**Hand-over after customer visit: folding wire dog crate**

The customer sells to owners of small dogs, up to 10 kg. The dog sleeps in the crate at home and rides in it in the car. Between trips it is put away flat. They want 50,000 a year.

**Size and mass**
- Set up: at most 700 mm long, 550 mm wide and 600 mm high, to fit a small car's boot.
- Folded: at most 130 mm thick.
- At most 6.5 kg, so that one person can carry it.
- Flat lying area of at least 530 x 360 mm, with 440 mm of headroom.

**Use**
- One adult sets it up and folds it with bare hands. There are no loose parts to lose.
- The doorway is at least 290 mm wide and 280 mm high. The door swings back at least 140 degrees, and the dog cannot shake it open.
- No opening is wider than 35 mm, so that a muzzle or leg cannot get caught.
- The floor holds a 2 litre spill. It comes out for washing with the door shut, but stays in if the empty crate is stood on end.
- It stands up to urine and weekly washing.
- No sharp edge or wire end meets paws or hands.

**Loads, without permanent bending**
- 150 N spread over the floor.
- 200 N outward, spread over either end.
- 100 N outward, spread over the door.

**The maker**
A wire-goods shop. Its welders must reach a joint from both sides, and it will stock no more than six wire sizes for this job.

## Design

**1. What governs the design**

Three demands pull against each other: 6.5 kg, 200 N on an end, and folding without loose parts. The ends carry the largest push, yet they must also come free by hand.

**2. How the box folds**

- *Separate panels with clips* fold thinnest, but the clips are loose parts.
- *Ends hung from the roof* would have to be held up by hand while the body is leaned over.
- *Chosen:* base, two long walls and roof form a hinged loop that leans over sideways. The ends are hinged low on the base. Upright, they brace the loop square. Folded in, they lie over the floor, one on the other.

The base hinge lines are 450 mm apart and the roof's long wires 433 mm. The walls are the mean of these, 441.5 mm high, so that the loop folds flat.

**3. Wire sizes against the mass limit**

Frames and base are 4 mm steel wire, rated as S355, but the end frames' wire is drawn to a yield of 600 MPa (see 9). There are about 26 m of it, or 2.6 kg. At 5 mm it would weigh 1.56 times as much, and the crate would reach about 7.4 kg. At 3.5 mm, wires bend (4/3.5)⁴ = 1.71 times as far, and the ends' top hooks have no such margin (see 9).

Infill is 2.2 mm, wall rails and door frame 3.5 mm, side hooks and guides 2.5 mm, and the tray stop 3 mm. That makes five sizes, the 4 mm in two grades.

Infill stands at 30.5 mm pitch in walls and roof and 31 mm in the ends. With the tray in, the widest opening is in the door leaf, beside its stile: 35.5 − 1.1 − 1.75 = 32.7 mm.

**4. Hinges that go on last**

Panels are welded and plated first, so the hinges must close round finished wires. Sleeves of 0.8 mm galvanised strip do this, three on each line. Each is 27.5 mm wide. The outer two on a line each stand 0.4 mm from a cross wire, one toward each end, so these wires also stop the panels sliding.

Nine sleeves are spot welded to one wire and turn on the other. The three between plain wall and roof are loose on both, so that the roof can turn back over the folded stack. An ear on each butts on a wall upright and keeps the roof from sinking while the ends are down.

**5. Holding the ends**

- Each end swings up into four side hooks on the walls. They stop it going outward, and their lips keep the walls from spreading.
- Two hooks at its top spring over the roof's end wire. That wire then keeps the panel from falling inward.
- A closed wire loop under the roof rests on the panel's top wire.

The long wires are the springs, so no separate spring is needed. Releasing an end should take about 60 N outward and 30 N upward, an estimate to be tested.

**6. The door and its bolts**

A door in an end would cut about nine of the 13 uprights that take the 200 N. It goes in a long wall, where the doorway is 332 x 322 mm. The leaf's stile stands 5 mm beyond the latch post, on centres, so its horizontal wires bear on the post and it cannot swing inward.

Two 4 mm bolts slide 30 mm. Shot, each reaches about 17 mm past the keeper's bar; drawn, it clears it by 11 mm. The handle must be lifted before the bolt slides, and its own weight drops it behind a lug, so shaking should not draw it. If one bolt takes all 100 N over the 17 mm from guide to keeper, it sees 1,700 N·mm / 6.3 mm³ = 270 MPa.

**7. The floor**

A folded sheet tray would leak at its corners, so the tray is drawn in one piece, 608 x 432 x 22 mm. Two litres stand 8.4 mm deep on its 584 x 408 mm floor. In 0.6 mm sheet it weighs 1.45 kg; 1.0 mm would add 0.97 kg and break the mass limit. The rim is curled shut, so no cut edge is exposed.

It slides out at one end on five lengthwise runners, 3.3 mm below the panel's hinge eyes. A wire bail snaps over the base's hinge rail to keep it in. The tray pushes on the bail close to its pivot, where it has little leverage on the snap.

With the tray out, up to 99 mm would lie open between the runners. Ten 2.2 mm wires along the base close it: two in each space between runners, and one on each side under the base's sloping corners.

**8. Making it at 50,000 a year**

- *Straight wires:* straightened from coil and cut, with free ends chamfered. Uprights end just inside the frame's outer edge.
- *Frames:* bent on a CNC wire bender. Those of roof and walls are butt welded shut, with the joint on a straight.
- *Hooks, guides, keepers, bail:* CNC bent, with legs long enough to grip.
- *Panels:* resistance welded in jigs. Wires lie in layers, so that electrodes can reach a crossing from both sides.
- *Hinge eyes:* bent open, and closed with a press tool at assembly. This needs ductile wire.
- *Sleeves:* stamped as open clips, with their cut edges coined round, and closed at assembly.
- *Tray:* blanked from galvanised coil, drawn with a flat flange, trimmed and curled. The walls slope 12 degrees.
- *Finish:* panels are zinc plated after welding, so hinge play must allow for the coat.
- *Bought in:* only wire, strip and sheet.

**Order of assembly**

1. Weld base, roof, walls, ends and door in their jigs. Thread the bolts into the door's guides and weld on their handles.
2. Plate the panels and the bail.
3. Sleeve both walls to the base and spot weld the sleeves to the rims.
4. Close the end panels' eyes round the base's hinge rails.
5. Sleeve the roof to the door wall and spot weld; fit the link sleeves on the other side.
6. Close the door's eyes round its post.
7. Slide in the tray, hang the bail and close its eyes.
8. Try the door and the folding, then fold and box.

**9. Check against the brief**

| Target | Verdict |
|---|---|
| 700 x 550 x 600 mm | Met: 629 x 478 x 518 mm over eyes, bolts and roof wires |
| 130 mm folded | To be tested; estimated 109 mm, where the two walls' side hooks meet |
| 6.5 kg | Met: 6.0 kg |
| Lying area, headroom | Met: 584 x 408 mm, 494 mm |
| Doorway 290 x 280 mm | Met: 328 x 322 mm, measured at the hinge eyes |
| Door opens 140 degrees | Met: about 165 degrees |
| Door cannot be shaken open | To be tested |
| Openings 35 mm | Met: 32.7 mm with the tray in; 34.6 mm with it out, where the tray passes under the hinge rail, provided that the base's jig keeps this gap from growing by more than 0.4 mm, which samples must show. The ten wires along the floor, without which 99 mm would lie open, weigh 10 x 0.6 m x 30 g/m = 0.18 kg |
| Bare hands, no loose parts | No loose parts: met. Hand forces: to be tested |
| 2 litre spill; floor out with door shut | Met |
| Floor stays in, crate on end | To be tested; the stop should hold 36 to 44 N, 19 N at the worst tolerances, against the tray's 14 N |
| Urine and washing | To be tested, with 8 to 12 µm of zinc. The sleeves' spot welds, made after plating, burn it off locally; a zinc-rich touch-up must be added to the order of assembly |
| No sharp ends | To be checked by hand on samples; wire ends are chamfered, and the sleeves' cut edges coined round in stamping |
| 150 N on the floor | Met: 30 N a runner at mid-span, 30 x 146 / 4 = 1,100 N·mm, 175 MPa; the tray's sheet, between runners 103 mm apart, sees about 14 MPa |
| 200 N on an end | To be tested; estimated 348 MPa in the top wire against 600. The four rails below it are S355: at an equal share of 40 N, 40 x 430 / 8 = 2,150 N·mm gives 342 MPa against 355. Their true share must be worked out, and if it is higher they need the 600 MPa wire too |
| 100 N on the door | To be tested; estimated 335 MPa against 355 |
| Six wire sizes, weld access | Five sizes, one of them in two grades: met. Access: to be proved in the jigs |

**Weak spots**

- The ends have little margin before they spring free. At 200 N the top hooks should move 13 to 14 mm of the 16 mm that frees them. Heavier wire would cost mass and make the snap stiffer. Before release, the tolerances of hooks and roof must be added up; if they use up the 2 to 3 mm left, the hooks' reach or the panel's stiffness must change.
- The end frames rely on their wire's yield of 600 MPa. Freeing the hooks by hand takes the top wire to about 348 x 16 / 13 x 1.25 = 535 MPa, as a pull at its middle bends it a quarter more sharply than a spread push. S355 would keep a bend, and any lasting bend loosens their hold on the dog. Samples must show that the eyes of this harder wire close without cracking, and that welding the uprights on doesn't soften it too far.
- The door's figure holds only for a spread push. At its lower latch corner, about 60 N would bend the door's bottom wire; at the lower bolt, about 72 N would bend the wall's. A dog can push at one spot, so this stays open: both wires must be made stronger there, or the customer asked whether a spread push is all the door must take.
- Nothing latches the folded pack shut. Lifted, it can swing open and trap fingers, so a captive wire hook on the base must hold it. This need is missed: still to be worked out are the hook's pivot, the wire it catches across the 109 mm pack, and where it rests, clear of tray, walls and paws, when the crate is set up.

The model that follows has no pack hook yet, and that holds up its release. It shows the sleeves' edges square, as they are before coining.

design.py (build123d, millimetres) builds the pieces and their assembly, and ends with product, the parts list, where each made piece names the folder of its shop programs. Its other words: bodies: what moves as one, the first standing still; joins: how the copies of a body hold; joints: a tree, each at 0 in the pose drawn; after: joints that move first; stops: copies that meet at the end of a range; loops: pins that close a linkage; order: each copy with the way it comes from, and how far; show: about six seconds of the product at work; comes_out: pulls right out; bends: pressed aside as the other moves; carries: the load of its use; yearly: how many are made in a year; spec: the ratings, loads, sizes and flows of such a product; turn: leaves its place by turning.

FILE: design.py
"""Fold-flat wire dog crate with a side door and a drawn steel tray."""
from math import asin, atan2, cos, degrees, hypot, radians, sin, tan

from build123d import *


# Cold-drawn wires, and the layers in which they lie outside a panel's frame
FRAME, RAIL, FILL, HOOK_D = 4, 3.5, 2.2, 2.5
SINK, BUTT = 0.3, 0.15  # wires sink into each other as they are resistance welded, crosswise and end on
TOUCH, HOOK_TOUCH = (FRAME + FILL) / 2, (FRAME + HOOK_D) / 2  # from a frame wire to a thin wire that only bears on it
FLUSH = (FRAME - RAIL) / 2  # rails, butt welded into the frame
MESH = TOUCH - SINK  # infill
STOUT = (FRAME + RAIL) / 2 - SINK  # rail wire across frame wire
HEAVY = FRAME - SINK  # frame wire across frame wire
TIP, CHAMFER = 1.5, 0.3  # a wire runs this far past its last weld, and its end is chamfered
CORNER, BEND, HOOK_BEND = 6, 4, 3.5  # centre-line radii of frames, of other bends and of hook wire
PLAY, CLEAR = 0.3, 0.5  # a side, in hinge eyes and where stiff wires slide past each other
GAP = 0.2  # where a springy panel takes up the tolerance
RING, TEARDROP, EYE_OPEN = 285, 200, 180  # wrap of the two kinds of eye, and of both before fitting
EYE_TAIL = 10  # of a teardrop

# Hinge sleeves
SLEEVE_W, SLEEVE_T, SLEEVE_PLAY = 27.5, 0.8, 0.2
SLEEVE_SPAN = 8.5  # from wire to wire: room for two layers of infill when folded
SLEEVE_SHUT, SLEEVE_OPEN = 245, 85  # wrap of its curls after and before fitting
EAR_REACH, EAR_RELIEF = 17.5, 0.8  # of a link sleeve
EAR_TOE = MESH - FILL / 2

# Body: a wall is as high as roof and base are wide on average, so that the loop folds flat
LENGTH, WALL_X, WALL_Z, PITCH = 587, 225, 69, 30.5
ROOF_X = WALL_X - SLEEVE_SPAN
WALL_H = WALL_X + ROOF_X
ROOF_Z = WALL_Z + WALL_H
WIRE_Y = [(n - 8.5) * PITCH for n in range(18)]
RIB_X = (-108, 0, 108)
SLEEVE_Y = (-9 * PITCH, 0, 9 * PITCH)  # each fills one space of the mesh
REST_W, REST_L, REST_Z = 24, 19, ROOF_Z - HOOK_TOUCH + SINK
REST_LAP, REST_RISE = 15, 2  # it runs on past the end panel's top wire, as far as a dog bows that out

# End panels: they swing up into the side hooks, and their top hooks spring over the roof's end wire
END_OUT, END_PITCH = 10.5, 31
END_X, END_Y = 7 * END_PITCH, LENGTH / 2 + END_OUT
END_TOP, TOP_IN = REST_Z - HOOK_TOUCH - GAP, 2 * MESH  # the top wire lies inside the uprights, the rails outside
RAIL_Z = [WALL_Z + n * (END_TOP - WALL_Z) / 4 for n in range(4)]
UPRIGHT_X = [n * END_PITCH for n in (-6, -4, -1, 0, 1, 4, 6)]
HINGE_X, TOP_HOOK_X, CRANK = 5 * END_PITCH, 2.5 * END_PITCH, 7
HEAD_R, HEAD_ANGLE, HEAD_DROOP = 5, 20, 10
PRELOAD = 0.15  # the top hooks press the roof down so far
HOOK_Z, HOOK_LIP, HAIRPIN_W = (151, 424), 6, 15

# Base
RIM_Z = WALL_Z - SLEEVE_SPAN
HINGE_Y, HINGE_Z = END_Y + FRAME + PLAY, 43
FLOOR_Z = FRAME / 2 + HEAVY
SLOT_Y = 298.5
FLOOR_PITCH, FLOOR_FLAT, FLOOR_RISE = 146, 205, 27
FLOOR_Y = [(n - 1.5) * FLOOR_PITCH for n in range(4)]
UPTURN_X, UPTURN_H = WALL_X + HEAVY, RIM_Z + FRAME / 2 - FLOOR_Z
HINGE_LEG = HINGE_Y - FLOOR_Y[-1] + RAIL
STOP_D, STOP_X = 3, 107
STOP_HOOK = 126  # degrees round the hinge rail, which the grip then laps by 2.2
KNEE_ANGLE, KNEE_L, KNEE_H = 33, 10, 18  # a leg leans in so far to the tray's wall, and is back in line at this height
STOP_TOUCH = (FRAME + STOP_D) / 2
STOP_REACH = hypot(HINGE_Y - SLOT_Y, HINGE_Z - FLOOR_Z)
RUNNER_IN, RUNNER_OUT = STOP_X - STOP_TOUCH - CLEAR, 192  # the inner pair keeps the tray stop in place
RUNNER_X = (-RUNNER_OUT, -RUNNER_IN, 0, RUNNER_IN, RUNNER_OUT)  # each over a skid
RUNNER_Z = FLOOR_Z + HEAVY
# Floor infill: two wires in each space between runners, and one a side, under the floor wires' slopes and inside the slot wires' upturns
INFILL_X = [a + (b - a) * n / 3 for a, b in zip(RUNNER_X, RUNNER_X[1:]) for n in (1, 2)]
FLOOR_SLOPE = FLOOR_RISE / (UPTURN_X - FLOOR_FLAT)
SIDE_FILL_X = UPTURN_X - MESH
SIDE_FILL_Z = FLOOR_Z + (SIDE_FILL_X - FLOOR_FLAT) * FLOOR_SLOPE - MESH * hypot(1, FLOOR_SLOPE)

# Tray: it fills the base from the back stops to the tray stop
TRAY_W, TRAY_L, TRAY_H = 432, 608, 22
TRAY_T, TRAY_CURL = 0.6, 310
TRAY_DRAFT, TRAY_CORNER, TRAY_FILLET, TRAY_BEAD = 12, 4, 3, 2.1
BACK_STOP_Y = HINGE_Y - HEAVY
TRAY_Y, TRAY_Z = BACK_STOP_Y - (FRAME + TRAY_L) / 2, RUNNER_Z + FRAME / 2

# Door, on the left wall
HINGE_POST, LATCH_POST, KEEPER_POST = 3, 14, 15  # the uprights whose places the posts take
DOORWAY_Y = WIRE_Y[HINGE_POST + 1:LATCH_POST]
DOOR_X, DOOR_Y = -WALL_X - STOUT, WIRE_Y[HINGE_POST]
DOOR_LAP = 5  # over the latch post, so that it cannot swing inward
STILE_Y = WIRE_Y[LATCH_POST] + DOOR_LAP
DOOR_W = STILE_Y - DOOR_Y
DOOR_FOOT, DOOR_HEAD = 82, RAIL_Z[3] - RAIL - PLAY
DOOR_RAIL_Z = (RAIL_Z[1] + RAIL, RAIL_Z[2] - RAIL - PLAY)  # one eye stands on a wall rail, the next lies under one
DOOR_OUT = RAIL + PLAY
DOOR_MESH = DOOR_OUT + (RAIL + FILL) / 2 - SINK

# Bolts: a handle is lifted over its lug, slid, and hangs down on the other side
BOLT_Z = (125, 305)
BOLT_D, BOLT_CHAMFER, STROKE = 4, 0.5, 30
HANDLE_W, HANDLE_L = 16, 45
GUIDE_H, LUG_W, LUG_H, NOTCH_ANGLE = 30, 7, 10, 30
KEEPER_H = 9.5
GUIDE_L = HANDLE_W + STROKE + RAIL + HOOK_D
BOLT_OUT = (BOLT_D - HOOK_D) / 2 + SINK + CLEAR
HANDLE_LEAN = degrees(asin((RAIL + HOOK_D) / 2 / hypot(GUIDE_H / 2, BOLT_OUT)) - atan2(BOLT_OUT, GUIDE_H / 2))
# A guide lies aslant from the door's last upright to its stile, a keeper from its post to the next upright
ON_STOUT, OVERHANG = (RAIL + HOOK_D) / 2 - SINK, 4.5  # their ends stand this far past the stout wire
GUIDE_SLANT = degrees(atan2(DOOR_MESH - DOOR_OUT - (RAIL - FILL) / 2, STILE_Y - DOORWAY_Y[-1]))
KEEPER_SLANT = degrees(atan2(RAIL - FILL, PITCH))
GUIDE = Pos(DOOR_X - DOOR_OUT - ON_STOUT, STILE_Y) * Rot(0, 0, -GUIDE_SLANT) * Pos(0, OVERHANG - GUIDE_L / 2)
KEEPER = Pos(DOOR_X - ON_STOUT, WIRE_Y[KEEPER_POST]) * Rot(0, 0, -KEEPER_SLANT) * Pos(0, -OVERHANG)
BOLT = GUIDE * Pos(-BOLT_OUT, 0)

X, Y, Z = Vector(1, 0, 0), Vector(0, 1, 0), Vector(0, 0, 1)


def run(last, length):
    """Continues a centre line straight on."""
    return Line(last @ 1, last @ 1 + (last % 1) * length)


def curl(last, angle, radius, about):
    """Continues a centre line with a bend, right-handed about a direction."""
    arm = (last % 1).cross(about) * radius
    return ThreePointArc([last @ 1 - arm + arm.rotate(Axis((0, 0, 0), about), a) for a in (0, angle / 2, angle)])


def closing(last, shut, wrap, radius, about, tail=0):
    """A curl that is shut later; open or shut, it takes the same length of stock."""
    bent = curl(last, wrap, radius, about)
    if tail or wrap < shut:
        run(bent, tail + radius * radians(shut - wrap))


def ring(last, d, wrap):
    """Ends a wire that runs downward in a round eye, about a frame wire along x."""
    closing(last, RING, wrap, (d + FRAME) / 2 + PLAY, -X)


def teardrop(last, wrap):
    """Ends a wire of the door in a long eye round the post."""
    closing(last, TEARDROP, wrap, DOOR_OUT, Z, tail=EYE_TAIL)


def wire(d, path, end_chamfer=CHAMFER):
    """Round wire swept along a centre line, which it keeps for the bender."""
    line = path.wire()
    with BuildPart() as piece:
        with BuildSketch(Plane(line @ 0, z_dir=line % 0)):
            Circle(d / 2)
        sweep(path=line)
        if end_chamfer:
            chamfer(piece.faces().filter_by(GeomType.PLANE).edges(), end_chamfer)
    piece.part.centre_line, piece.part.d, piece.part.end_chamfer = line, d, end_chamfer
    return piece.part


def straight(d, start, end, end_chamfer=CHAMFER):
    with BuildLine() as path:
        Line(start, end)
    return wire(d, path, end_chamfer)


def upright(height, d=FILL):
    return straight(d, Z * -TIP, Z * (height + TIP))


def rail(d, half, way):
    """Butt welded between two frame wires that stand this far to each side."""
    end = way * (half - FRAME / 2 + BUTT)
    return straight(d, -end, end, end_chamfer=0)


def frame(plane, width, height):
    """A rectangle of wire, butt welded shut."""
    with BuildLine(plane) as path:
        FilletPolyline([(u * width / 2, v * height / 2) for u, v in ((1, 1), (-1, 1), (-1, -1), (1, -1))], radius=CORNER, close=True)
    return wire(FRAME, path, end_chamfer=0)


def hairpin(half, radii):
    """Two legs of hook wire, one over the other, that are joined at their last points."""
    with BuildLine() as path:
        FilletPolyline([(*p, HAIRPIN_W / 2) for p in half] + [(*p, -HAIRPIN_W / 2) for p in half[::-1]], radius=radii + radii[::-1])
    return wire(HOOK_D, path)


# ---- Base

def make_base_rod():
    """Serves as rim, on which a wall is hinged, and as skid under the floor."""
    end = Y * (SLOT_Y + FRAME / 2)
    return straight(FRAME, -end, end)


def make_slot_wire():
    """The floor wire at each end, turned up to the rims."""
    with BuildLine(Plane.XZ) as path:
        FilletPolyline((-UPTURN_X, UPTURN_H), (-UPTURN_X, 0), (UPTURN_X, 0), (UPTURN_X, UPTURN_H), radius=CORNER)
    return wire(FRAME, path)


def make_floor_wire():
    """Its sloping corners guide the tray"""
    half = [(FLOOR_FLAT, 0), (UPTURN_X, FLOOR_RISE), (UPTURN_X, UPTURN_H)]
    with BuildLine(Plane.XZ) as path:
        FilletPolyline([(-x, z) for x, z in half[::-1]] + half, radius=CORNER)
    return wire(FRAME, path)


def make_floor_infill():
    """It keeps the floor's openings small when the tray is out."""
    end = Y * (SLOT_Y + TIP)
    return straight(FILL, -end, end)


def make_runner():
    """The tray slides on it and stops against its turned-up end"""
    with BuildLine(Plane.YZ) as path:
        FilletPolyline((-SLOT_Y - TIP, 0), (BACK_STOP_Y, 0), (BACK_STOP_Y, HINGE_Z + TIP - RUNNER_Z), radius=BEND)
    return wire(FRAME, path)


def make_hinge_rail():
    """An end panel swings on it; the tray passes under it."""
    with BuildLine() as path:
        FilletPolyline((-WALL_X, HINGE_LEG), (-WALL_X, 0), (WALL_X, 0), (WALL_X, HINGE_LEG), radius=WALL_X - END_X - FRAME / 2 - PLAY)
    return wire(FRAME, path)


def make_tray(wrap=TRAY_CURL):
    """A drawn pan. Its flange is curled shut, with the cut edge against the wall."""
    draft = radians(TRAY_DRAFT)
    fillet_r, bead_r = TRAY_FILLET + TRAY_T / 2, TRAY_BEAD + TRAY_T / 2
    wall = (TRAY_H - TRAY_T - (fillet_r + bead_r) * (1 - sin(draft))) / cos(draft)
    rim = (fillet_r + bead_r) * cos(draft) + wall * sin(draft) + bead_r + TRAY_T / 2
    with BuildPart() as tray:
        with BuildSketch():
            floor = RectangleRounded(TRAY_W - 2 * rim, TRAY_L - 2 * rim, TRAY_CORNER)
        extrude(amount=TRAY_T)
        with BuildSketch(Plane.XZ):
            with BuildLine():
                heel = JernArc((TRAY_W / 2 - rim, TRAY_T / 2), (1, 0), fillet_r, 90 - TRAY_DRAFT)
                closing(run(heel, wall), TRAY_CURL, wrap, bead_r, -Z)
            trace(line_width=TRAY_T)
        sweep(path=floor.wire())
    return tray.part


def make_tray_stop(wrap=RING):
    """A bail on the front slot wire. Its legs hook over the hinge rail, and its grip snaps in behind.
    The tray bears on their knees, close to the pivot, where it has little leverage on the snap.
    The grip stays close to the rail, so that the bail lies under the tray when let down"""
    eye = Vector(STOP_X, STOP_TOUCH + PLAY, 0)
    foot, knee = eye.rotate(Axis.X, KNEE_ANGLE), (eye + Z * KNEE_L).rotate(Axis.X, KNEE_ANGLE)
    with BuildLine() as path:
        leg = FilletPolyline(foot, knee, eye + Z * KNEE_H, eye + Z * STOP_REACH, radius=BEND)
        hook = curl(leg, STOP_HOOK, STOP_TOUCH, X)
        run(curl(hook, 90, STOP_D, X.cross(hook % 1)), STOP_X - STOP_D)
        ring(Edge.make_line(knee, foot), STOP_D, wrap)
        mirror(about=Plane.YZ)
    return wire(STOP_D, path)


# ---- Roof

def make_roof_frame():
    return frame(Plane.XY, 2 * ROOF_X, LENGTH)


def make_roof_rib():
    """It lies on the roof wires, and its ends are pressed down on the frame."""
    half = [(WIRE_Y[-1] + BEND, 2 * MESH), (LENGTH / 2 - BEND, HEAVY), (LENGTH / 2 + TIP, HEAVY)]
    with BuildLine(Plane.YZ) as path:
        FilletPolyline([(-y, z) for y, z in half[::-1]] + half, radius=CORNER)
    return wire(FRAME, path)


def make_roof_wire():
    """It lies on the frame, not under it, so that the top hooks swing past"""
    return straight(FILL, X * -(ROOF_X + TIP), X * (ROOF_X + TIP))


def make_roof_rest():
    """A loop, butt welded shut so that no wire end stands out. Its sides bear on the end panel's top wire, and rise as a lead-in."""
    half = [(0, -REST_LAP, REST_RISE), (REST_W / 2, -REST_LAP, REST_RISE), (REST_W / 2, -FRAME, 0), (REST_W / 2, REST_L - REST_W / 2, 0)]
    with BuildLine() as path:
        curl(FilletPolyline(half, radius=CORNER), 90, REST_W / 2, Z)
        mirror(about=Plane.YZ)
    return wire(HOOK_D, path, end_chamfer=0)


# ---- Walls

def make_wall_frame():
    return frame(Plane.YZ, LENGTH, WALL_H)


def make_wall_rail():
    return rail(RAIL, LENGTH / 2, -Y)


def make_short_rail():
    return straight(RAIL, Y * (FRAME / 2 - BUTT), Y * (LENGTH / 2 + DOOR_Y + RAIL / 2))


def make_wall_upright():
    return upright(WALL_H)


def make_header_upright():
    return upright(ROOF_Z - RAIL_Z[3])


def make_door_post():
    return upright(WALL_H, RAIL)


def make_side_hook():
    """Welded on two uprights and the wall frame, it curls round the end frame, on whose axis its origin lies."""
    on_frame, around = WALL_X + HOOK_TOUCH - SINK - END_X, HOOK_TOUCH + PLAY
    on_mesh = on_frame + FILL - SINK
    tail, joggle = END_Y - WIRE_Y[-2] + 2 * TIP, END_OUT + PITCH / 2
    half = [(on_mesh, tail), (on_mesh, joggle + BEND), (on_frame, joggle - BEND), (on_frame, -around), (-around, -around), (-around, HOOK_LIP)]
    return hairpin(half, [CORNER, CORNER, BEND, HOOK_BEND, HOOK_BEND])


def make_keeper():
    """Its head stands out from the wall beside the post, and takes the bolt."""
    return hairpin([(0, OVERHANG + PITCH + 2 * TIP), (0, 0), (-KEEPER_H, 0)], [HOOK_BEND, HOOK_BEND])


def sleeve_back(play):
    """The ends of a sleeve's flat back and the radii of its two curls, in the middle of the strip."""
    radii = [(FRAME + SLEEVE_T) / 2 + gap for gap in (play, SLEEVE_PLAY)]
    out = Y.rotate(Axis.Z, degrees(asin((radii[1] - radii[0]) / SLEEVE_SPAN)))
    return (out * radii[0], X * SLEEVE_SPAN + out * radii[1]), radii


def curled_strip(play, wrap):
    """A strip curled round two wires: one at the origin, the other, which turns in it, along +x."""
    ends, radii = sleeve_back(play)
    with BuildLine() as path:
        closing(Line(ends), SLEEVE_SHUT, wrap, radii[1], -Z)
        closing(Edge.make_line(*ends[::-1]), SLEEVE_SHUT, wrap, radii[0], Z)
    line = path.wire()
    with BuildPart() as piece:
        with BuildSketch(Plane(line @ 0, x_dir=Z, z_dir=line % 0)):
            Rectangle(SLEEVE_W, SLEEVE_T)
        sweep(path=line)
    return piece.part


def make_hinge_sleeve(wrap=SLEEVE_SHUT):
    """Curled tight on the first wire, and spot welded to it."""
    return curled_strip(0, wrap)


def make_link_sleeve(wrap=SLEEVE_SHUT):
    """Loose on both wires, so that the roof can fold back. Its ear butts on a wall upright, so it cannot sink below level"""
    strip = curled_strip(SLEEVE_PLAY, wrap)
    with BuildPart() as sleeve:
        add(strip)
        with BuildSketch(Plane.XZ.offset(-FRAME / 2 - SLEEVE_PLAY)):
            with Locations((SLEEVE_SPAN / 2, EAR_REACH)):
                Rectangle(SLEEVE_SPAN + 2 * EAR_TOE, EAR_REACH - SLEEVE_W / 2 - EAR_RELIEF, align=(Align.CENTER, Align.MAX))
                Rectangle(SLEEVE_SPAN - 2 * EAR_RELIEF, EAR_REACH, align=(Align.CENTER, Align.MAX))
        extrude(amount=-SLEEVE_T)
    return sleeve.part


# ---- End panels

def make_end_frame(wrap=RING):
    """Above the side hooks its sides lean in, to bring the top wire behind the uprights."""
    top, knee = END_TOP - HINGE_Z, HOOK_Z[1] + HAIRPIN_W - HINGE_Z
    with BuildLine() as path:
        side = FilletPolyline((0, TOP_IN, top), (END_X, TOP_IN, top), (END_X, 0, knee), (END_X, 0, 0), radius=CORNER)
        ring(side, FRAME, wrap)
        mirror(about=Plane.YZ)
    return wire(FRAME, path)


def make_end_rail():
    return rail(FRAME, END_X, X)


def make_end_upright():
    return upright(END_TOP - WALL_Z)


def make_hinge_upright(wrap=RING):
    """It lies behind the rails and the top wire, and is cranked so that its eye is in line with those of the frame."""
    top, waist, knee = Vector(0, TOP_IN + STOUT, END_TOP - HINGE_Z), Vector(0, STOUT, RAIL_Z[3] + BEND - HINGE_Z), WALL_Z - HINGE_Z - RAIL
    tip = top + (top - waist).normalized() * TIP
    with BuildLine() as path:
        shank = FilletPolyline(tip, waist, (0, STOUT, knee), (0, -FLUSH, knee - CRANK), (0, -FLUSH, 0), radius=CORNER)
        ring(shank, RAIL, wrap)
    return wire(RAIL, path)


def make_top_hook():
    """Two uprights in one hairpin. It leans in over the top wire, and its head droops behind the roof's end wire."""
    roof = Vector(END_PITCH / 2, END_OUT - MESH, ROOF_Z - PRELOAD - WALL_Z)
    slope = degrees(atan2(ROOF_Z - PRELOAD - END_TOP, END_OUT - TOP_IN))
    neck = roof + Z.rotate(Axis.X, slope) * TOUCH
    knee = Vector(neck.X, 0, neck.Z - neck.Y * tan(radians(slope)))
    with BuildLine() as path:
        leg = FilletPolyline((neck.X, 0, -TIP), knee, neck, radius=BEND)
        shoulder = curl(curl(leg, slope + HEAD_DROOP, TOUCH, -X), HEAD_ANGLE, HEAD_R, Z.rotate(Axis.X, -HEAD_DROOP))
        mirror(about=Plane.YZ)
        TangentArc(shoulder @ 1, shoulder @ 1 - X * 2 * (shoulder @ 1).X, tangent=shoulder % 1)
    return wire(FILL, path)


# ---- Door

def make_door_frame(wrap=TEARDROP):
    z = (DOOR_HEAD - DOOR_FOOT) / 2
    with BuildLine() as path:
        teardrop(FilletPolyline((-DOOR_OUT, DOOR_W, 0), (-DOOR_OUT, DOOR_W, z), (-DOOR_OUT, 0, z), radius=CORNER), wrap)
        mirror(about=Plane.XY)
    return wire(RAIL, path)


def make_door_rail(wrap=TEARDROP):
    with BuildLine() as path:
        teardrop(Line((-DOOR_OUT, DOOR_W - RAIL / 2 + BUTT), (-DOOR_OUT, 0)), wrap)
    return wire(RAIL, path)


def make_door_upright():
    return upright(DOOR_HEAD - DOOR_FOOT)


def make_bolt_guide():
    """A loop with a notch for the bolt at each end, and a lug that the hanging handle cannot pass"""
    notch_r = (BOLT_D + HOOK_D) / 2 + CLEAR
    peak = BOLT_OUT + notch_r / sin(radians(NOTCH_ANGLE))
    y, z, foot = GUIDE_L / 2, GUIDE_H / 2, peak * tan(radians(NOTCH_ANGLE))
    half = [(0, y, z), (0, y, foot), (-peak, y, 0), (0, y, -foot), (0, y, -z), (0, LUG_W / 2, -z), (-LUG_H, LUG_W / 2, -z)]
    radii = [HOOK_BEND, HOOK_BEND, notch_r] + [HOOK_BEND] * 4
    with BuildLine() as path:
        FilletPolyline(half + [(a, -b, c) for a, b, c in half[::-1]], radius=radii + radii[::-1], close=True)
    return wire(HOOK_D, path, end_chamfer=0)


def make_bolt():
    """Shot or drawn back, it stands a diameter past both notches of its guide"""
    end = GUIDE_L / 2 + BOLT_D
    return straight(BOLT_D, Y * -end, Y * (end + STROKE), BOLT_CHAMFER)


def make_bolt_handle():
    with BuildLine() as path:
        leg = Line((0, HANDLE_W / 2, BUTT - BOLT_D / 2), (0, HANDLE_W / 2, HANDLE_W / 2 - HANDLE_L))
        run(curl(leg, 180, HANDLE_W / 2, -X), leg.length)
    return wire(RAIL, path, end_chamfer=0)


if __name__ == "__main__":
    PLAIN, DOOR_WALL = WALLS = [Rot(0, 0, a) * Pos(WALL_X, 0, 0) for a in (0, 180)]
    TURNS = [Rot(0, 0, a) for a in (0, 180)]

    ENDS = [turn * Pos(0, -END_Y, 0) for turn in TURNS]
    SIDES = (-1, 1)
    STOP_LEAN = degrees(atan2(HINGE_Y - SLOT_Y, HINGE_Z - FLOOR_Z) - atan2(PLAY, STOP_REACH))

    def hinge_line(x, z, toward, back):
        return [Plane((x, y, z), x_dir=toward, z_dir=toward.cross(back)).location for y in SLEEVE_Y]

    def each(piece, places):
        return [place * piece for place in places]

    infill_places = [Pos(x, 0, FLOOR_Z + MESH) for x in INFILL_X] + [Pos(side * SIDE_FILL_X, 0, SIDE_FILL_Z) for side in SIDES]
    short_rail_places = [DOOR_WALL * Pos(FLUSH, -side * LENGTH / 2, z) * Rot(90 - 90 * side, 0, 0) for side in SIDES for z in RAIL_Z[1:3]]
    upright_places = [Pos(WALL_X + MESH, y, WALL_Z) for y in WIRE_Y]
    upright_places += [Pos(-WALL_X - MESH, y, WALL_Z) for y in WIRE_Y[:HINGE_POST] + WIRE_Y[KEEPER_POST + 1:]]
    hook_places = [turn * Pos(END_X, side * END_Y, z) * Rot(90 + 90 * side, 0, 0) for turn in TURNS for side in SIDES for z in HOOK_Z]
    sleeve_places = hinge_line(WALL_X, RIM_Z, Z, X) + hinge_line(-WALL_X, RIM_Z, Z, -X) + hinge_line(-WALL_X, ROOF_Z, X, Z)
    link_places = hinge_line(ROOF_X, ROOF_Z, X, -Z)[:1] + hinge_line(WALL_X, ROOF_Z, -X, -Z)[1:]

    assembly = Compound(children=[
        *each(make_base_rod(), [Pos(x, 0, FRAME / 2) for x in RUNNER_X] + [wall * Pos(0, 0, RIM_Z) for wall in WALLS]),  # Base rod
        *each(make_slot_wire(), [Pos(0, side * SLOT_Y, FLOOR_Z) for side in SIDES]),  # Slot wire
        *each(make_floor_wire(), [Pos(0, y, FLOOR_Z) for y in FLOOR_Y]),  # Floor wire

        *each(make_floor_infill(), infill_places),  # Floor infill
        *each(make_runner(), [Pos(x, 0, RUNNER_Z) for x in RUNNER_X]),  # Runner
        *each(make_hinge_rail(), [turn * Pos(0, -HINGE_Y, HINGE_Z) for turn in TURNS]),  # Hinge rail
        Pos(0, TRAY_Y, TRAY_Z) * make_tray(),  # Tray-1
        Pos(0, -SLOT_Y, FLOOR_Z) * Rot(STOP_LEAN, 0, 180) * make_tray_stop(),  # Tray stop-1
        Pos(0, 0, ROOF_Z) * make_roof_frame(),  # Roof frame-1
        *each(make_roof_rib(), [Pos(x, 0, ROOF_Z) for x in RIB_X]),  # Roof rib
        *each(make_roof_wire(), [Pos(0, y, ROOF_Z + MESH) for y in WIRE_Y]),  # Roof wire
        *each(make_roof_rest(), [end * Pos(0, TOP_IN, REST_Z) for end in ENDS]),  # Roof rest
        *each(make_wall_frame(), [Pos(x, 0, WALL_Z + WALL_H / 2) for x in (WALL_X, -WALL_X)]),  # Wall frame
        *each(make_wall_rail(), [PLAIN * Pos(FLUSH, 0, z) for z in RAIL_Z[1:]] + [DOOR_WALL * Pos(FLUSH, 0, RAIL_Z[3])]),  # Wall rail
        *each(make_short_rail(), short_rail_places),  # Short rail
        *each(make_wall_upright(), upright_places),  # Wall upright
        *each(make_header_upright(), [Pos(-WALL_X - MESH, y, RAIL_Z[3]) for y in DOORWAY_Y]),  # Header upright
        *each(make_door_post(), [Pos(DOOR_X, WIRE_Y[n], WALL_Z) for n in (HINGE_POST, LATCH_POST, KEEPER_POST)]),  # Door post
        *each(make_side_hook(), hook_places),  # Side hook
        *each(make_keeper(), [KEEPER * Pos(0, 0, z) for z in BOLT_Z]),  # Keeper
        *each(make_hinge_sleeve(), sleeve_places),  # Hinge sleeve
        *each(make_link_sleeve(), link_places),  # Link sleeve
        *each(make_end_frame(), [end * Pos(0, 0, HINGE_Z) for end in ENDS]),  # End frame
        *each(make_end_rail(), [end * Pos(0, 0, z) for end in ENDS for z in RAIL_Z]),  # End rail
        *each(make_end_upright(), [end * Pos(x, MESH, WALL_Z) for end in ENDS for x in UPRIGHT_X]),  # End upright
        *each(make_hinge_upright(), [end * Pos(side * HINGE_X, 0, HINGE_Z) for end in ENDS for side in SIDES]),  # Hinge upright
        *each(make_top_hook(), [end * Pos(side * TOP_HOOK_X, MESH, WALL_Z) for end in ENDS for side in SIDES]),  # Top hook
        Pos(DOOR_X, DOOR_Y, (DOOR_FOOT + DOOR_HEAD) / 2) * make_door_frame(),  # Door frame-1
        *each(make_door_rail(), [Pos(DOOR_X, DOOR_Y, z) for z in DOOR_RAIL_Z]),  # Door rail
        *each(make_door_upright(), [Pos(DOOR_X - DOOR_MESH, y, DOOR_FOOT) for y in DOORWAY_Y]),  # Door upright
        *each(make_bolt_guide(), [GUIDE * Pos(0, 0, z) for z in BOLT_Z]),  # Bolt guide
        *each(make_bolt(), [BOLT * Pos(0, 0, z) for z in BOLT_Z]),  # Bolt
        *each(make_bolt_handle(), [BOLT * Pos(0, STROKE / 2, z) * Rot(0, HANDLE_LEAN, 0) for z in BOLT_Z]),  # Bolt handle
    ])


def copies(name, last, first=1):
    return [f"{name}-{n}" for n in range(first, last + 1)]


def welds(ones, others):
    """Resistance welds, wherever one of these wires meets one of the others."""
    return [[one, other, "weld"] for one in ones for other in others]


def layers(way, *steps):
    """Wires are laid in a welding jig, layer on layer."""
    return [{"put": step, "from": way, "travel": 30} for step in steps]


def hinge(name, on, moves, at, axis, **more):
    return {"name": name, "type": "hinge", "on": on, "moves": moves, "at": at, "axis": axis, **more}


skids, rims, floor = copies("Base rod", 5), copies("Base rod", 7, 6), ["Slot wire-1", *copies("Floor wire", len(FLOOR_Y)), "Slot wire-2"]
runners, infill, hinge_rails = copies("Runner", 5), copies("Floor infill", 10), copies("Hinge rail", 2)
joins = welds(skids + rims + runners + infill, floor) + welds(runners + floor[-2:], hinge_rails[1:]) + welds(floor[:2], hinge_rails[:1])
# The two side wires of the infill go in after the slot wires, and before the floor wires that slope over them
jigs = {"base": layers(Z, skids, [floor[0], floor[-1]]) + layers(Z + X, infill[8:9]) + layers(Z - X, infill[9:])
        + layers(Z, floor[1:-1], infill[:8], hinge_rails) + layers(Z - Y, runners) + layers(-X, rims[:1]) + layers(X, rims[1:])}

ribs, roof_wires, rests = copies("Roof rib", 3), copies("Roof wire", 18), copies("Roof rest", 2)
joins += welds(["Roof frame-1"], ribs + roof_wires + rests) + welds(ribs, roof_wires)
jigs["roof"] = layers(Z, ["Roof frame-1"], roof_wires, ribs) + layers(-Z, rests)

rails, uprights, hooks = copies("Wall rail", 3), copies("Wall upright", 18), copies("Side hook", 8)
joins += welds(["Wall frame-1"], rails + uprights) + welds(rails, uprights) + welds(hooks[:2], uprights[:2]) + welds(hooks[2:4], uprights[-2:])
joins += welds(hooks[:4], ["Wall frame-1"]) + welds(hooks[4:], ["Wall frame-2"])
jigs["plain wall"] = layers(X, ["Wall frame-1"], rails, uprights) + layers(-Y, hooks[:2]) + layers(Y, hooks[2:4])

rails, uprights, posts = copies("Short rail", 4), copies("Wall upright", 23, 19), copies("Door post", 3)
headers, keepers = copies("Header upright", len(DOORWAY_Y)), copies("Keeper", 2)
joins += welds(["Wall frame-2", "Wall rail-4"], uprights + posts + headers) + welds(["Wall frame-2"], rails + ["Wall rail-4"])
joins += welds(rails[:2], uprights[:3] + posts[:1]) + welds(rails[2:], uprights[3:] + posts[1:])
joins += welds(hooks[6:], uprights[:2]) + welds(hooks[4:6], uprights[-2:]) + welds(keepers, [posts[2], uprights[3]])
jigs["door wall"] = layers(-X, ["Wall frame-2"], rails + ["Wall rail-4"], uprights + posts + headers, keepers)
jigs["door wall"] += layers(-Y, hooks[6:]) + layers(Y, hooks[4:6])

for n, (end, way) in enumerate((("near end", -Y), ("far end", Y))):
    rim, rails = [f"End frame-{n + 1}"], copies("End rail", 4 * n + 4, 4 * n + 1)
    uprights = copies("End upright", 7 * n + 7, 7 * n + 1) + copies("Top hook", 2 * n + 2, 2 * n + 1)
    posts = copies("Hinge upright", 2 * n + 2, 2 * n + 1)
    joins += welds(rim, rails) + welds(rim + rails, uprights + posts)
    jigs[end] = layers(way, posts, rim, uprights, rails)

rails, uprights, guides = copies("Door rail", 2), copies("Door upright", len(DOORWAY_Y)), copies("Bolt guide", 2)
joins += welds(["Door frame-1"], rails + uprights) + welds(rails, uprights) + welds(guides, ["Door frame-1", uprights[-1]])
joins += [[f"Bolt-{n}", f"Bolt handle-{n}", "weld"] for n in (1, 2)]
jigs["door"] = layers(-X, ["Door frame-1"], rails, uprights, guides)
BOLTS, BOLT_AXIS = ("lower bolt", "upper bolt"), BOLT.y_axis.direction

# A hinge sleeve is spot welded to its first wire once it is curled, so that it carries the next panel without tipping
sleeves, links = copies("Hinge sleeve", 9), copies("Link sleeve", 3)
joins += [[sleeve, (rims + ["Wall frame-2"])[n // 3], "weld"] for n, sleeve in enumerate(sleeves)]
bodies = {name: [copy for step in jig for copy in step["put"]] for name, jig in jigs.items()}
bodies |= {bolt: [f"Bolt-{n}", f"Bolt handle-{n}"] for n, bolt in enumerate(BOLTS, 1)}
# Each bolt is made captive by welding its handle on, and is plated with the door
jigs["door"] += [{"put": copies("Bolt", 2), "from": BOLT_AXIS, "travel": 120}] + layers(-X, copies("Bolt handle", 2))
bodies["base"] += sleeves[:6]
bodies["door wall"] += sleeves[6:]
bodies |= {"links": links, "tray": ["Tray-1"], "tray stop": ["Tray stop-1"]}

WIRES = ("Base rod, Slot wire, Floor wire, Floor infill, Runner, Hinge rail, Tray stop, Roof frame, Roof rib, Roof wire, Roof rest, "
         "Wall frame, Wall rail, Short rail, Wall upright, Header upright, Door post, Side hook, Keeper, "
         "End frame, End rail, End upright, Hinge upright, Top hook, "
         "Door frame, Door rail, Door upright, Bolt guide, Bolt, Bolt handle").split(", ")
SHEETS = ["Tray", "Hinge sleeve", "Link sleeve"]
WIRE_STEEL = "structural steel S355"
END_STEEL = "cold-drawn steel 600 MPa"  # by its yield: the top wire must spring back when its hooks are freed
SHEET_STEEL = "galvanised steel DX51D"
pieces = {name: {"folder": name.lower().replace(" ", "_"), "material": SHEET_STEEL if name in SHEETS else WIRE_STEEL, "finish": "zinc steel"}
          for name in WIRES + SHEETS}
pieces["End frame"]["material"] = END_STEEL
for name in ("End frame", "Hinge upright", "Door frame", "Door rail", "Tray stop", "Hinge sleeve", "Link sleeve"):
    pieces[name]["set"] = True
# The springs of the catches are long wires: the roof's end wire is bowed up over the top hooks, the hinge rail gives under the tray stop
for name in ("Roof frame", "Hinge rail"):
    pieces[name]["flexible"] = True

NEAR_DOWN, FAR_DOWN, DOOR_OPEN, STOP_DOWN = 89.7, 88, 165.5, 76.3  # degrees at which each comes to rest
TRAY_OUT = 620
ENDS_DOWN = {"near end": NEAR_DOWN, "far end": FAR_DOWN}


def bolts(move, to):
    return {f"{bolt}.{move}": to for bolt in BOLTS}


product = {
    "name": "Folding wire dog crate",
    "yearly": 50000,
    "pieces": pieces,
    "bodies": bodies,
    "joins": joins,
    "joints": [
        hinge("near end", "base", "near end", [0, -HINGE_Y, HINGE_Z], -X, range=[0, NEAR_DOWN],
              holds_by=["Top hook-1", "Roof frame-1"]),
        hinge("far end", "base", "far end", [0, HINGE_Y, HINGE_Z], X, range=[0, FAR_DOWN], after={"near end": NEAR_DOWN},
              holds_by=["Top hook-3", "Roof frame-1"]),
        # With the ends down, walls and roof lean over as a loop; the link sleeves then let the roof fold back on the stack.
        # The walls follow the loop, and turn 92 degrees inward at most, not all round
        hinge("plain wall", "base", "plain wall", [WALL_X, 0, WALL_Z], -Y),
        hinge("door wall", "base", "door wall", [-WALL_X, 0, WALL_Z], -Y),
        # A link sleeve turns on both its wires at once; each range is that with the other at rest
        hinge("lean", "plain wall", "links", [WALL_X, 0, ROOF_Z], Y, range=[0, 191.5], after=ENDS_DOWN | {"fold": 0}, holds_by="hand"),
        hinge("fold", "links", "roof", [ROOF_X, 0, ROOF_Z], Y, range=[-88.5, 101.5], after=ENDS_DOWN | {"lean": 0}, holds_by="hand"),
        hinge("door", "door wall", "door", [DOOR_X, DOOR_Y, DOOR_FOOT], Z, range=[0, DOOR_OPEN], after=bolts("slide", -STROKE)),
        *[{"name": bolt, "type": "turn-slide", "on": "door", "moves": bolt, "at": BOLT.position + Z * z, "axis": BOLT_AXIS,
           "range": {"slide": [-STROKE, 0], "turn": [0, 180 - 2 * HANDLE_LEAN]}, "after": {f"{bolt}.turn": 90}}
          for bolt, z in zip(BOLTS, BOLT_Z)],
        hinge("tray stop", "base", "tray stop", [0, -SLOT_Y, FLOOR_Z], X, range=[0, STOP_DOWN], holds_by=["Tray stop-1", "Hinge rail-1"]),
        {"name": "tray", "type": "slide", "on": "base", "moves": "tray", "at": [0, TRAY_Y, TRAY_Z], "axis": -Y, "range": [0, TRAY_OUT],
         "comes_out": True, "after": {"tray stop": STOP_DOWN}},
    ],
    "stops": [{"joint": joint, "at": at, "between": pair} for joint, at, pair in (
        ("near end", 0, ["End frame-1", "Side hook-2"]), ("near end", NEAR_DOWN, ["End frame-1", "Tray-1"]),
        ("far end", 0, ["End frame-2", "Side hook-4"]), ("far end", FAR_DOWN, ["Hinge upright-3", "End rail-4"]),
        ("lean", 0, ["Link sleeve-2", "Wall upright-9"]), ("door", 0, ["Door frame-1", "Door post-2"]), ("tray", 0, ["Tray-1", "Runner-3"]),
        *[(f"{bolt}.slide", at, [f"Bolt handle-{n}", f"Bolt guide-{n}"]) for n, bolt in enumerate(BOLTS, 1) for at in (-STROKE, 0)])],
    "loops": [{"between": ["roof", "door wall"], "at": [-ROOF_X, 0, ROOF_Z], "axis": Y}],
    "bends": [["Hinge rail-1", "Tray stop-1"], *[["Roof frame-1", hook] for hook in copies("Top hook", 4)]],
    "order": [
        *[{"group": name, "steps": jig} for name, jig in jigs.items()],
        {"put": ["@base"]},
        {"put": ["@plain wall", "@door wall"], "from": Z, "travel": 30},
        {"put": sleeves[:3], "from": X, "travel": 20},
        {"put": sleeves[3:6], "from": -X, "travel": 20},
        *[{"put": [f"@{end}"], "turn": {"at": [0, side * HINGE_Y, HINGE_Z], "axis": X * side, "angle": 10},
           "path": [[0, side * 2.8, -15.8], [0, side * -20, -4], [0, 0, 540]]} for end, side in (("near end", -1), ("far end", 1))],
        {"put": ["@roof"], "from": Z, "travel": 30},
        {"put": sleeves[6:], "from": Z, "travel": 20},
        {"put": links, "path": [[0, 0, -40], [-19, 0, 0], [0, -620, 0]]},
        {"put": ["@door"], "path": [[0, -20, 0], [-40, 0, 0]]},
        {"put": ["Tray-1"], "from": -Y, "travel": TRAY_OUT},
        {"put": ["Tray stop-1"], "turn": {"at": [0, -SLOT_Y, FLOOR_Z], "axis": X, "angle": STOP_DOWN},
         "path": [[0, 10, -6.5], [0, 0, -10], [0, -60, 0]]},
    ],
    "show": [
        {"move": bolts("turn", 90), "seconds": 0.3},
        {"move": bolts("slide", -STROKE) | {"tray stop": STOP_DOWN}, "seconds": 0.3},
        {"move": {"door": 120, "tray": 320}, "seconds": 0.9},
        {"move": {"door": 0, "tray": 0}, "seconds": 0.7},
        {"move": bolts("slide", 0) | {"tray stop": 0}, "seconds": 0.3},
        {"move": bolts("turn", 0), "seconds": 0.2},
        {"move": {"near end": NEAR_DOWN}, "seconds": 0.6},
        {"move": {"far end": FAR_DOWN}, "seconds": 0.6},
        {"move": {"lean": 189, "fold": 0}, "seconds": 1.8},
        {"move": {"lean": 189, "fold": 65}, "seconds": 0.6},
        {"move": {"lean": 184, "fold": 81}, "seconds": 0.3},
    ],
    "carries": [{"on": ["Tray-1"], "newtons": 150}],
    "spec": {"size": [478, 629, 518], "grams": 6000,
             # From inside, the dog leans on the mesh of an end or of the door
             "loads": [{"on": copies("End upright", 7), "newtons": 200, "way": -Y},
                       {"on": copies("Door upright", len(DOORWAY_Y)), "newtons": 100, "way": -X}]},
}
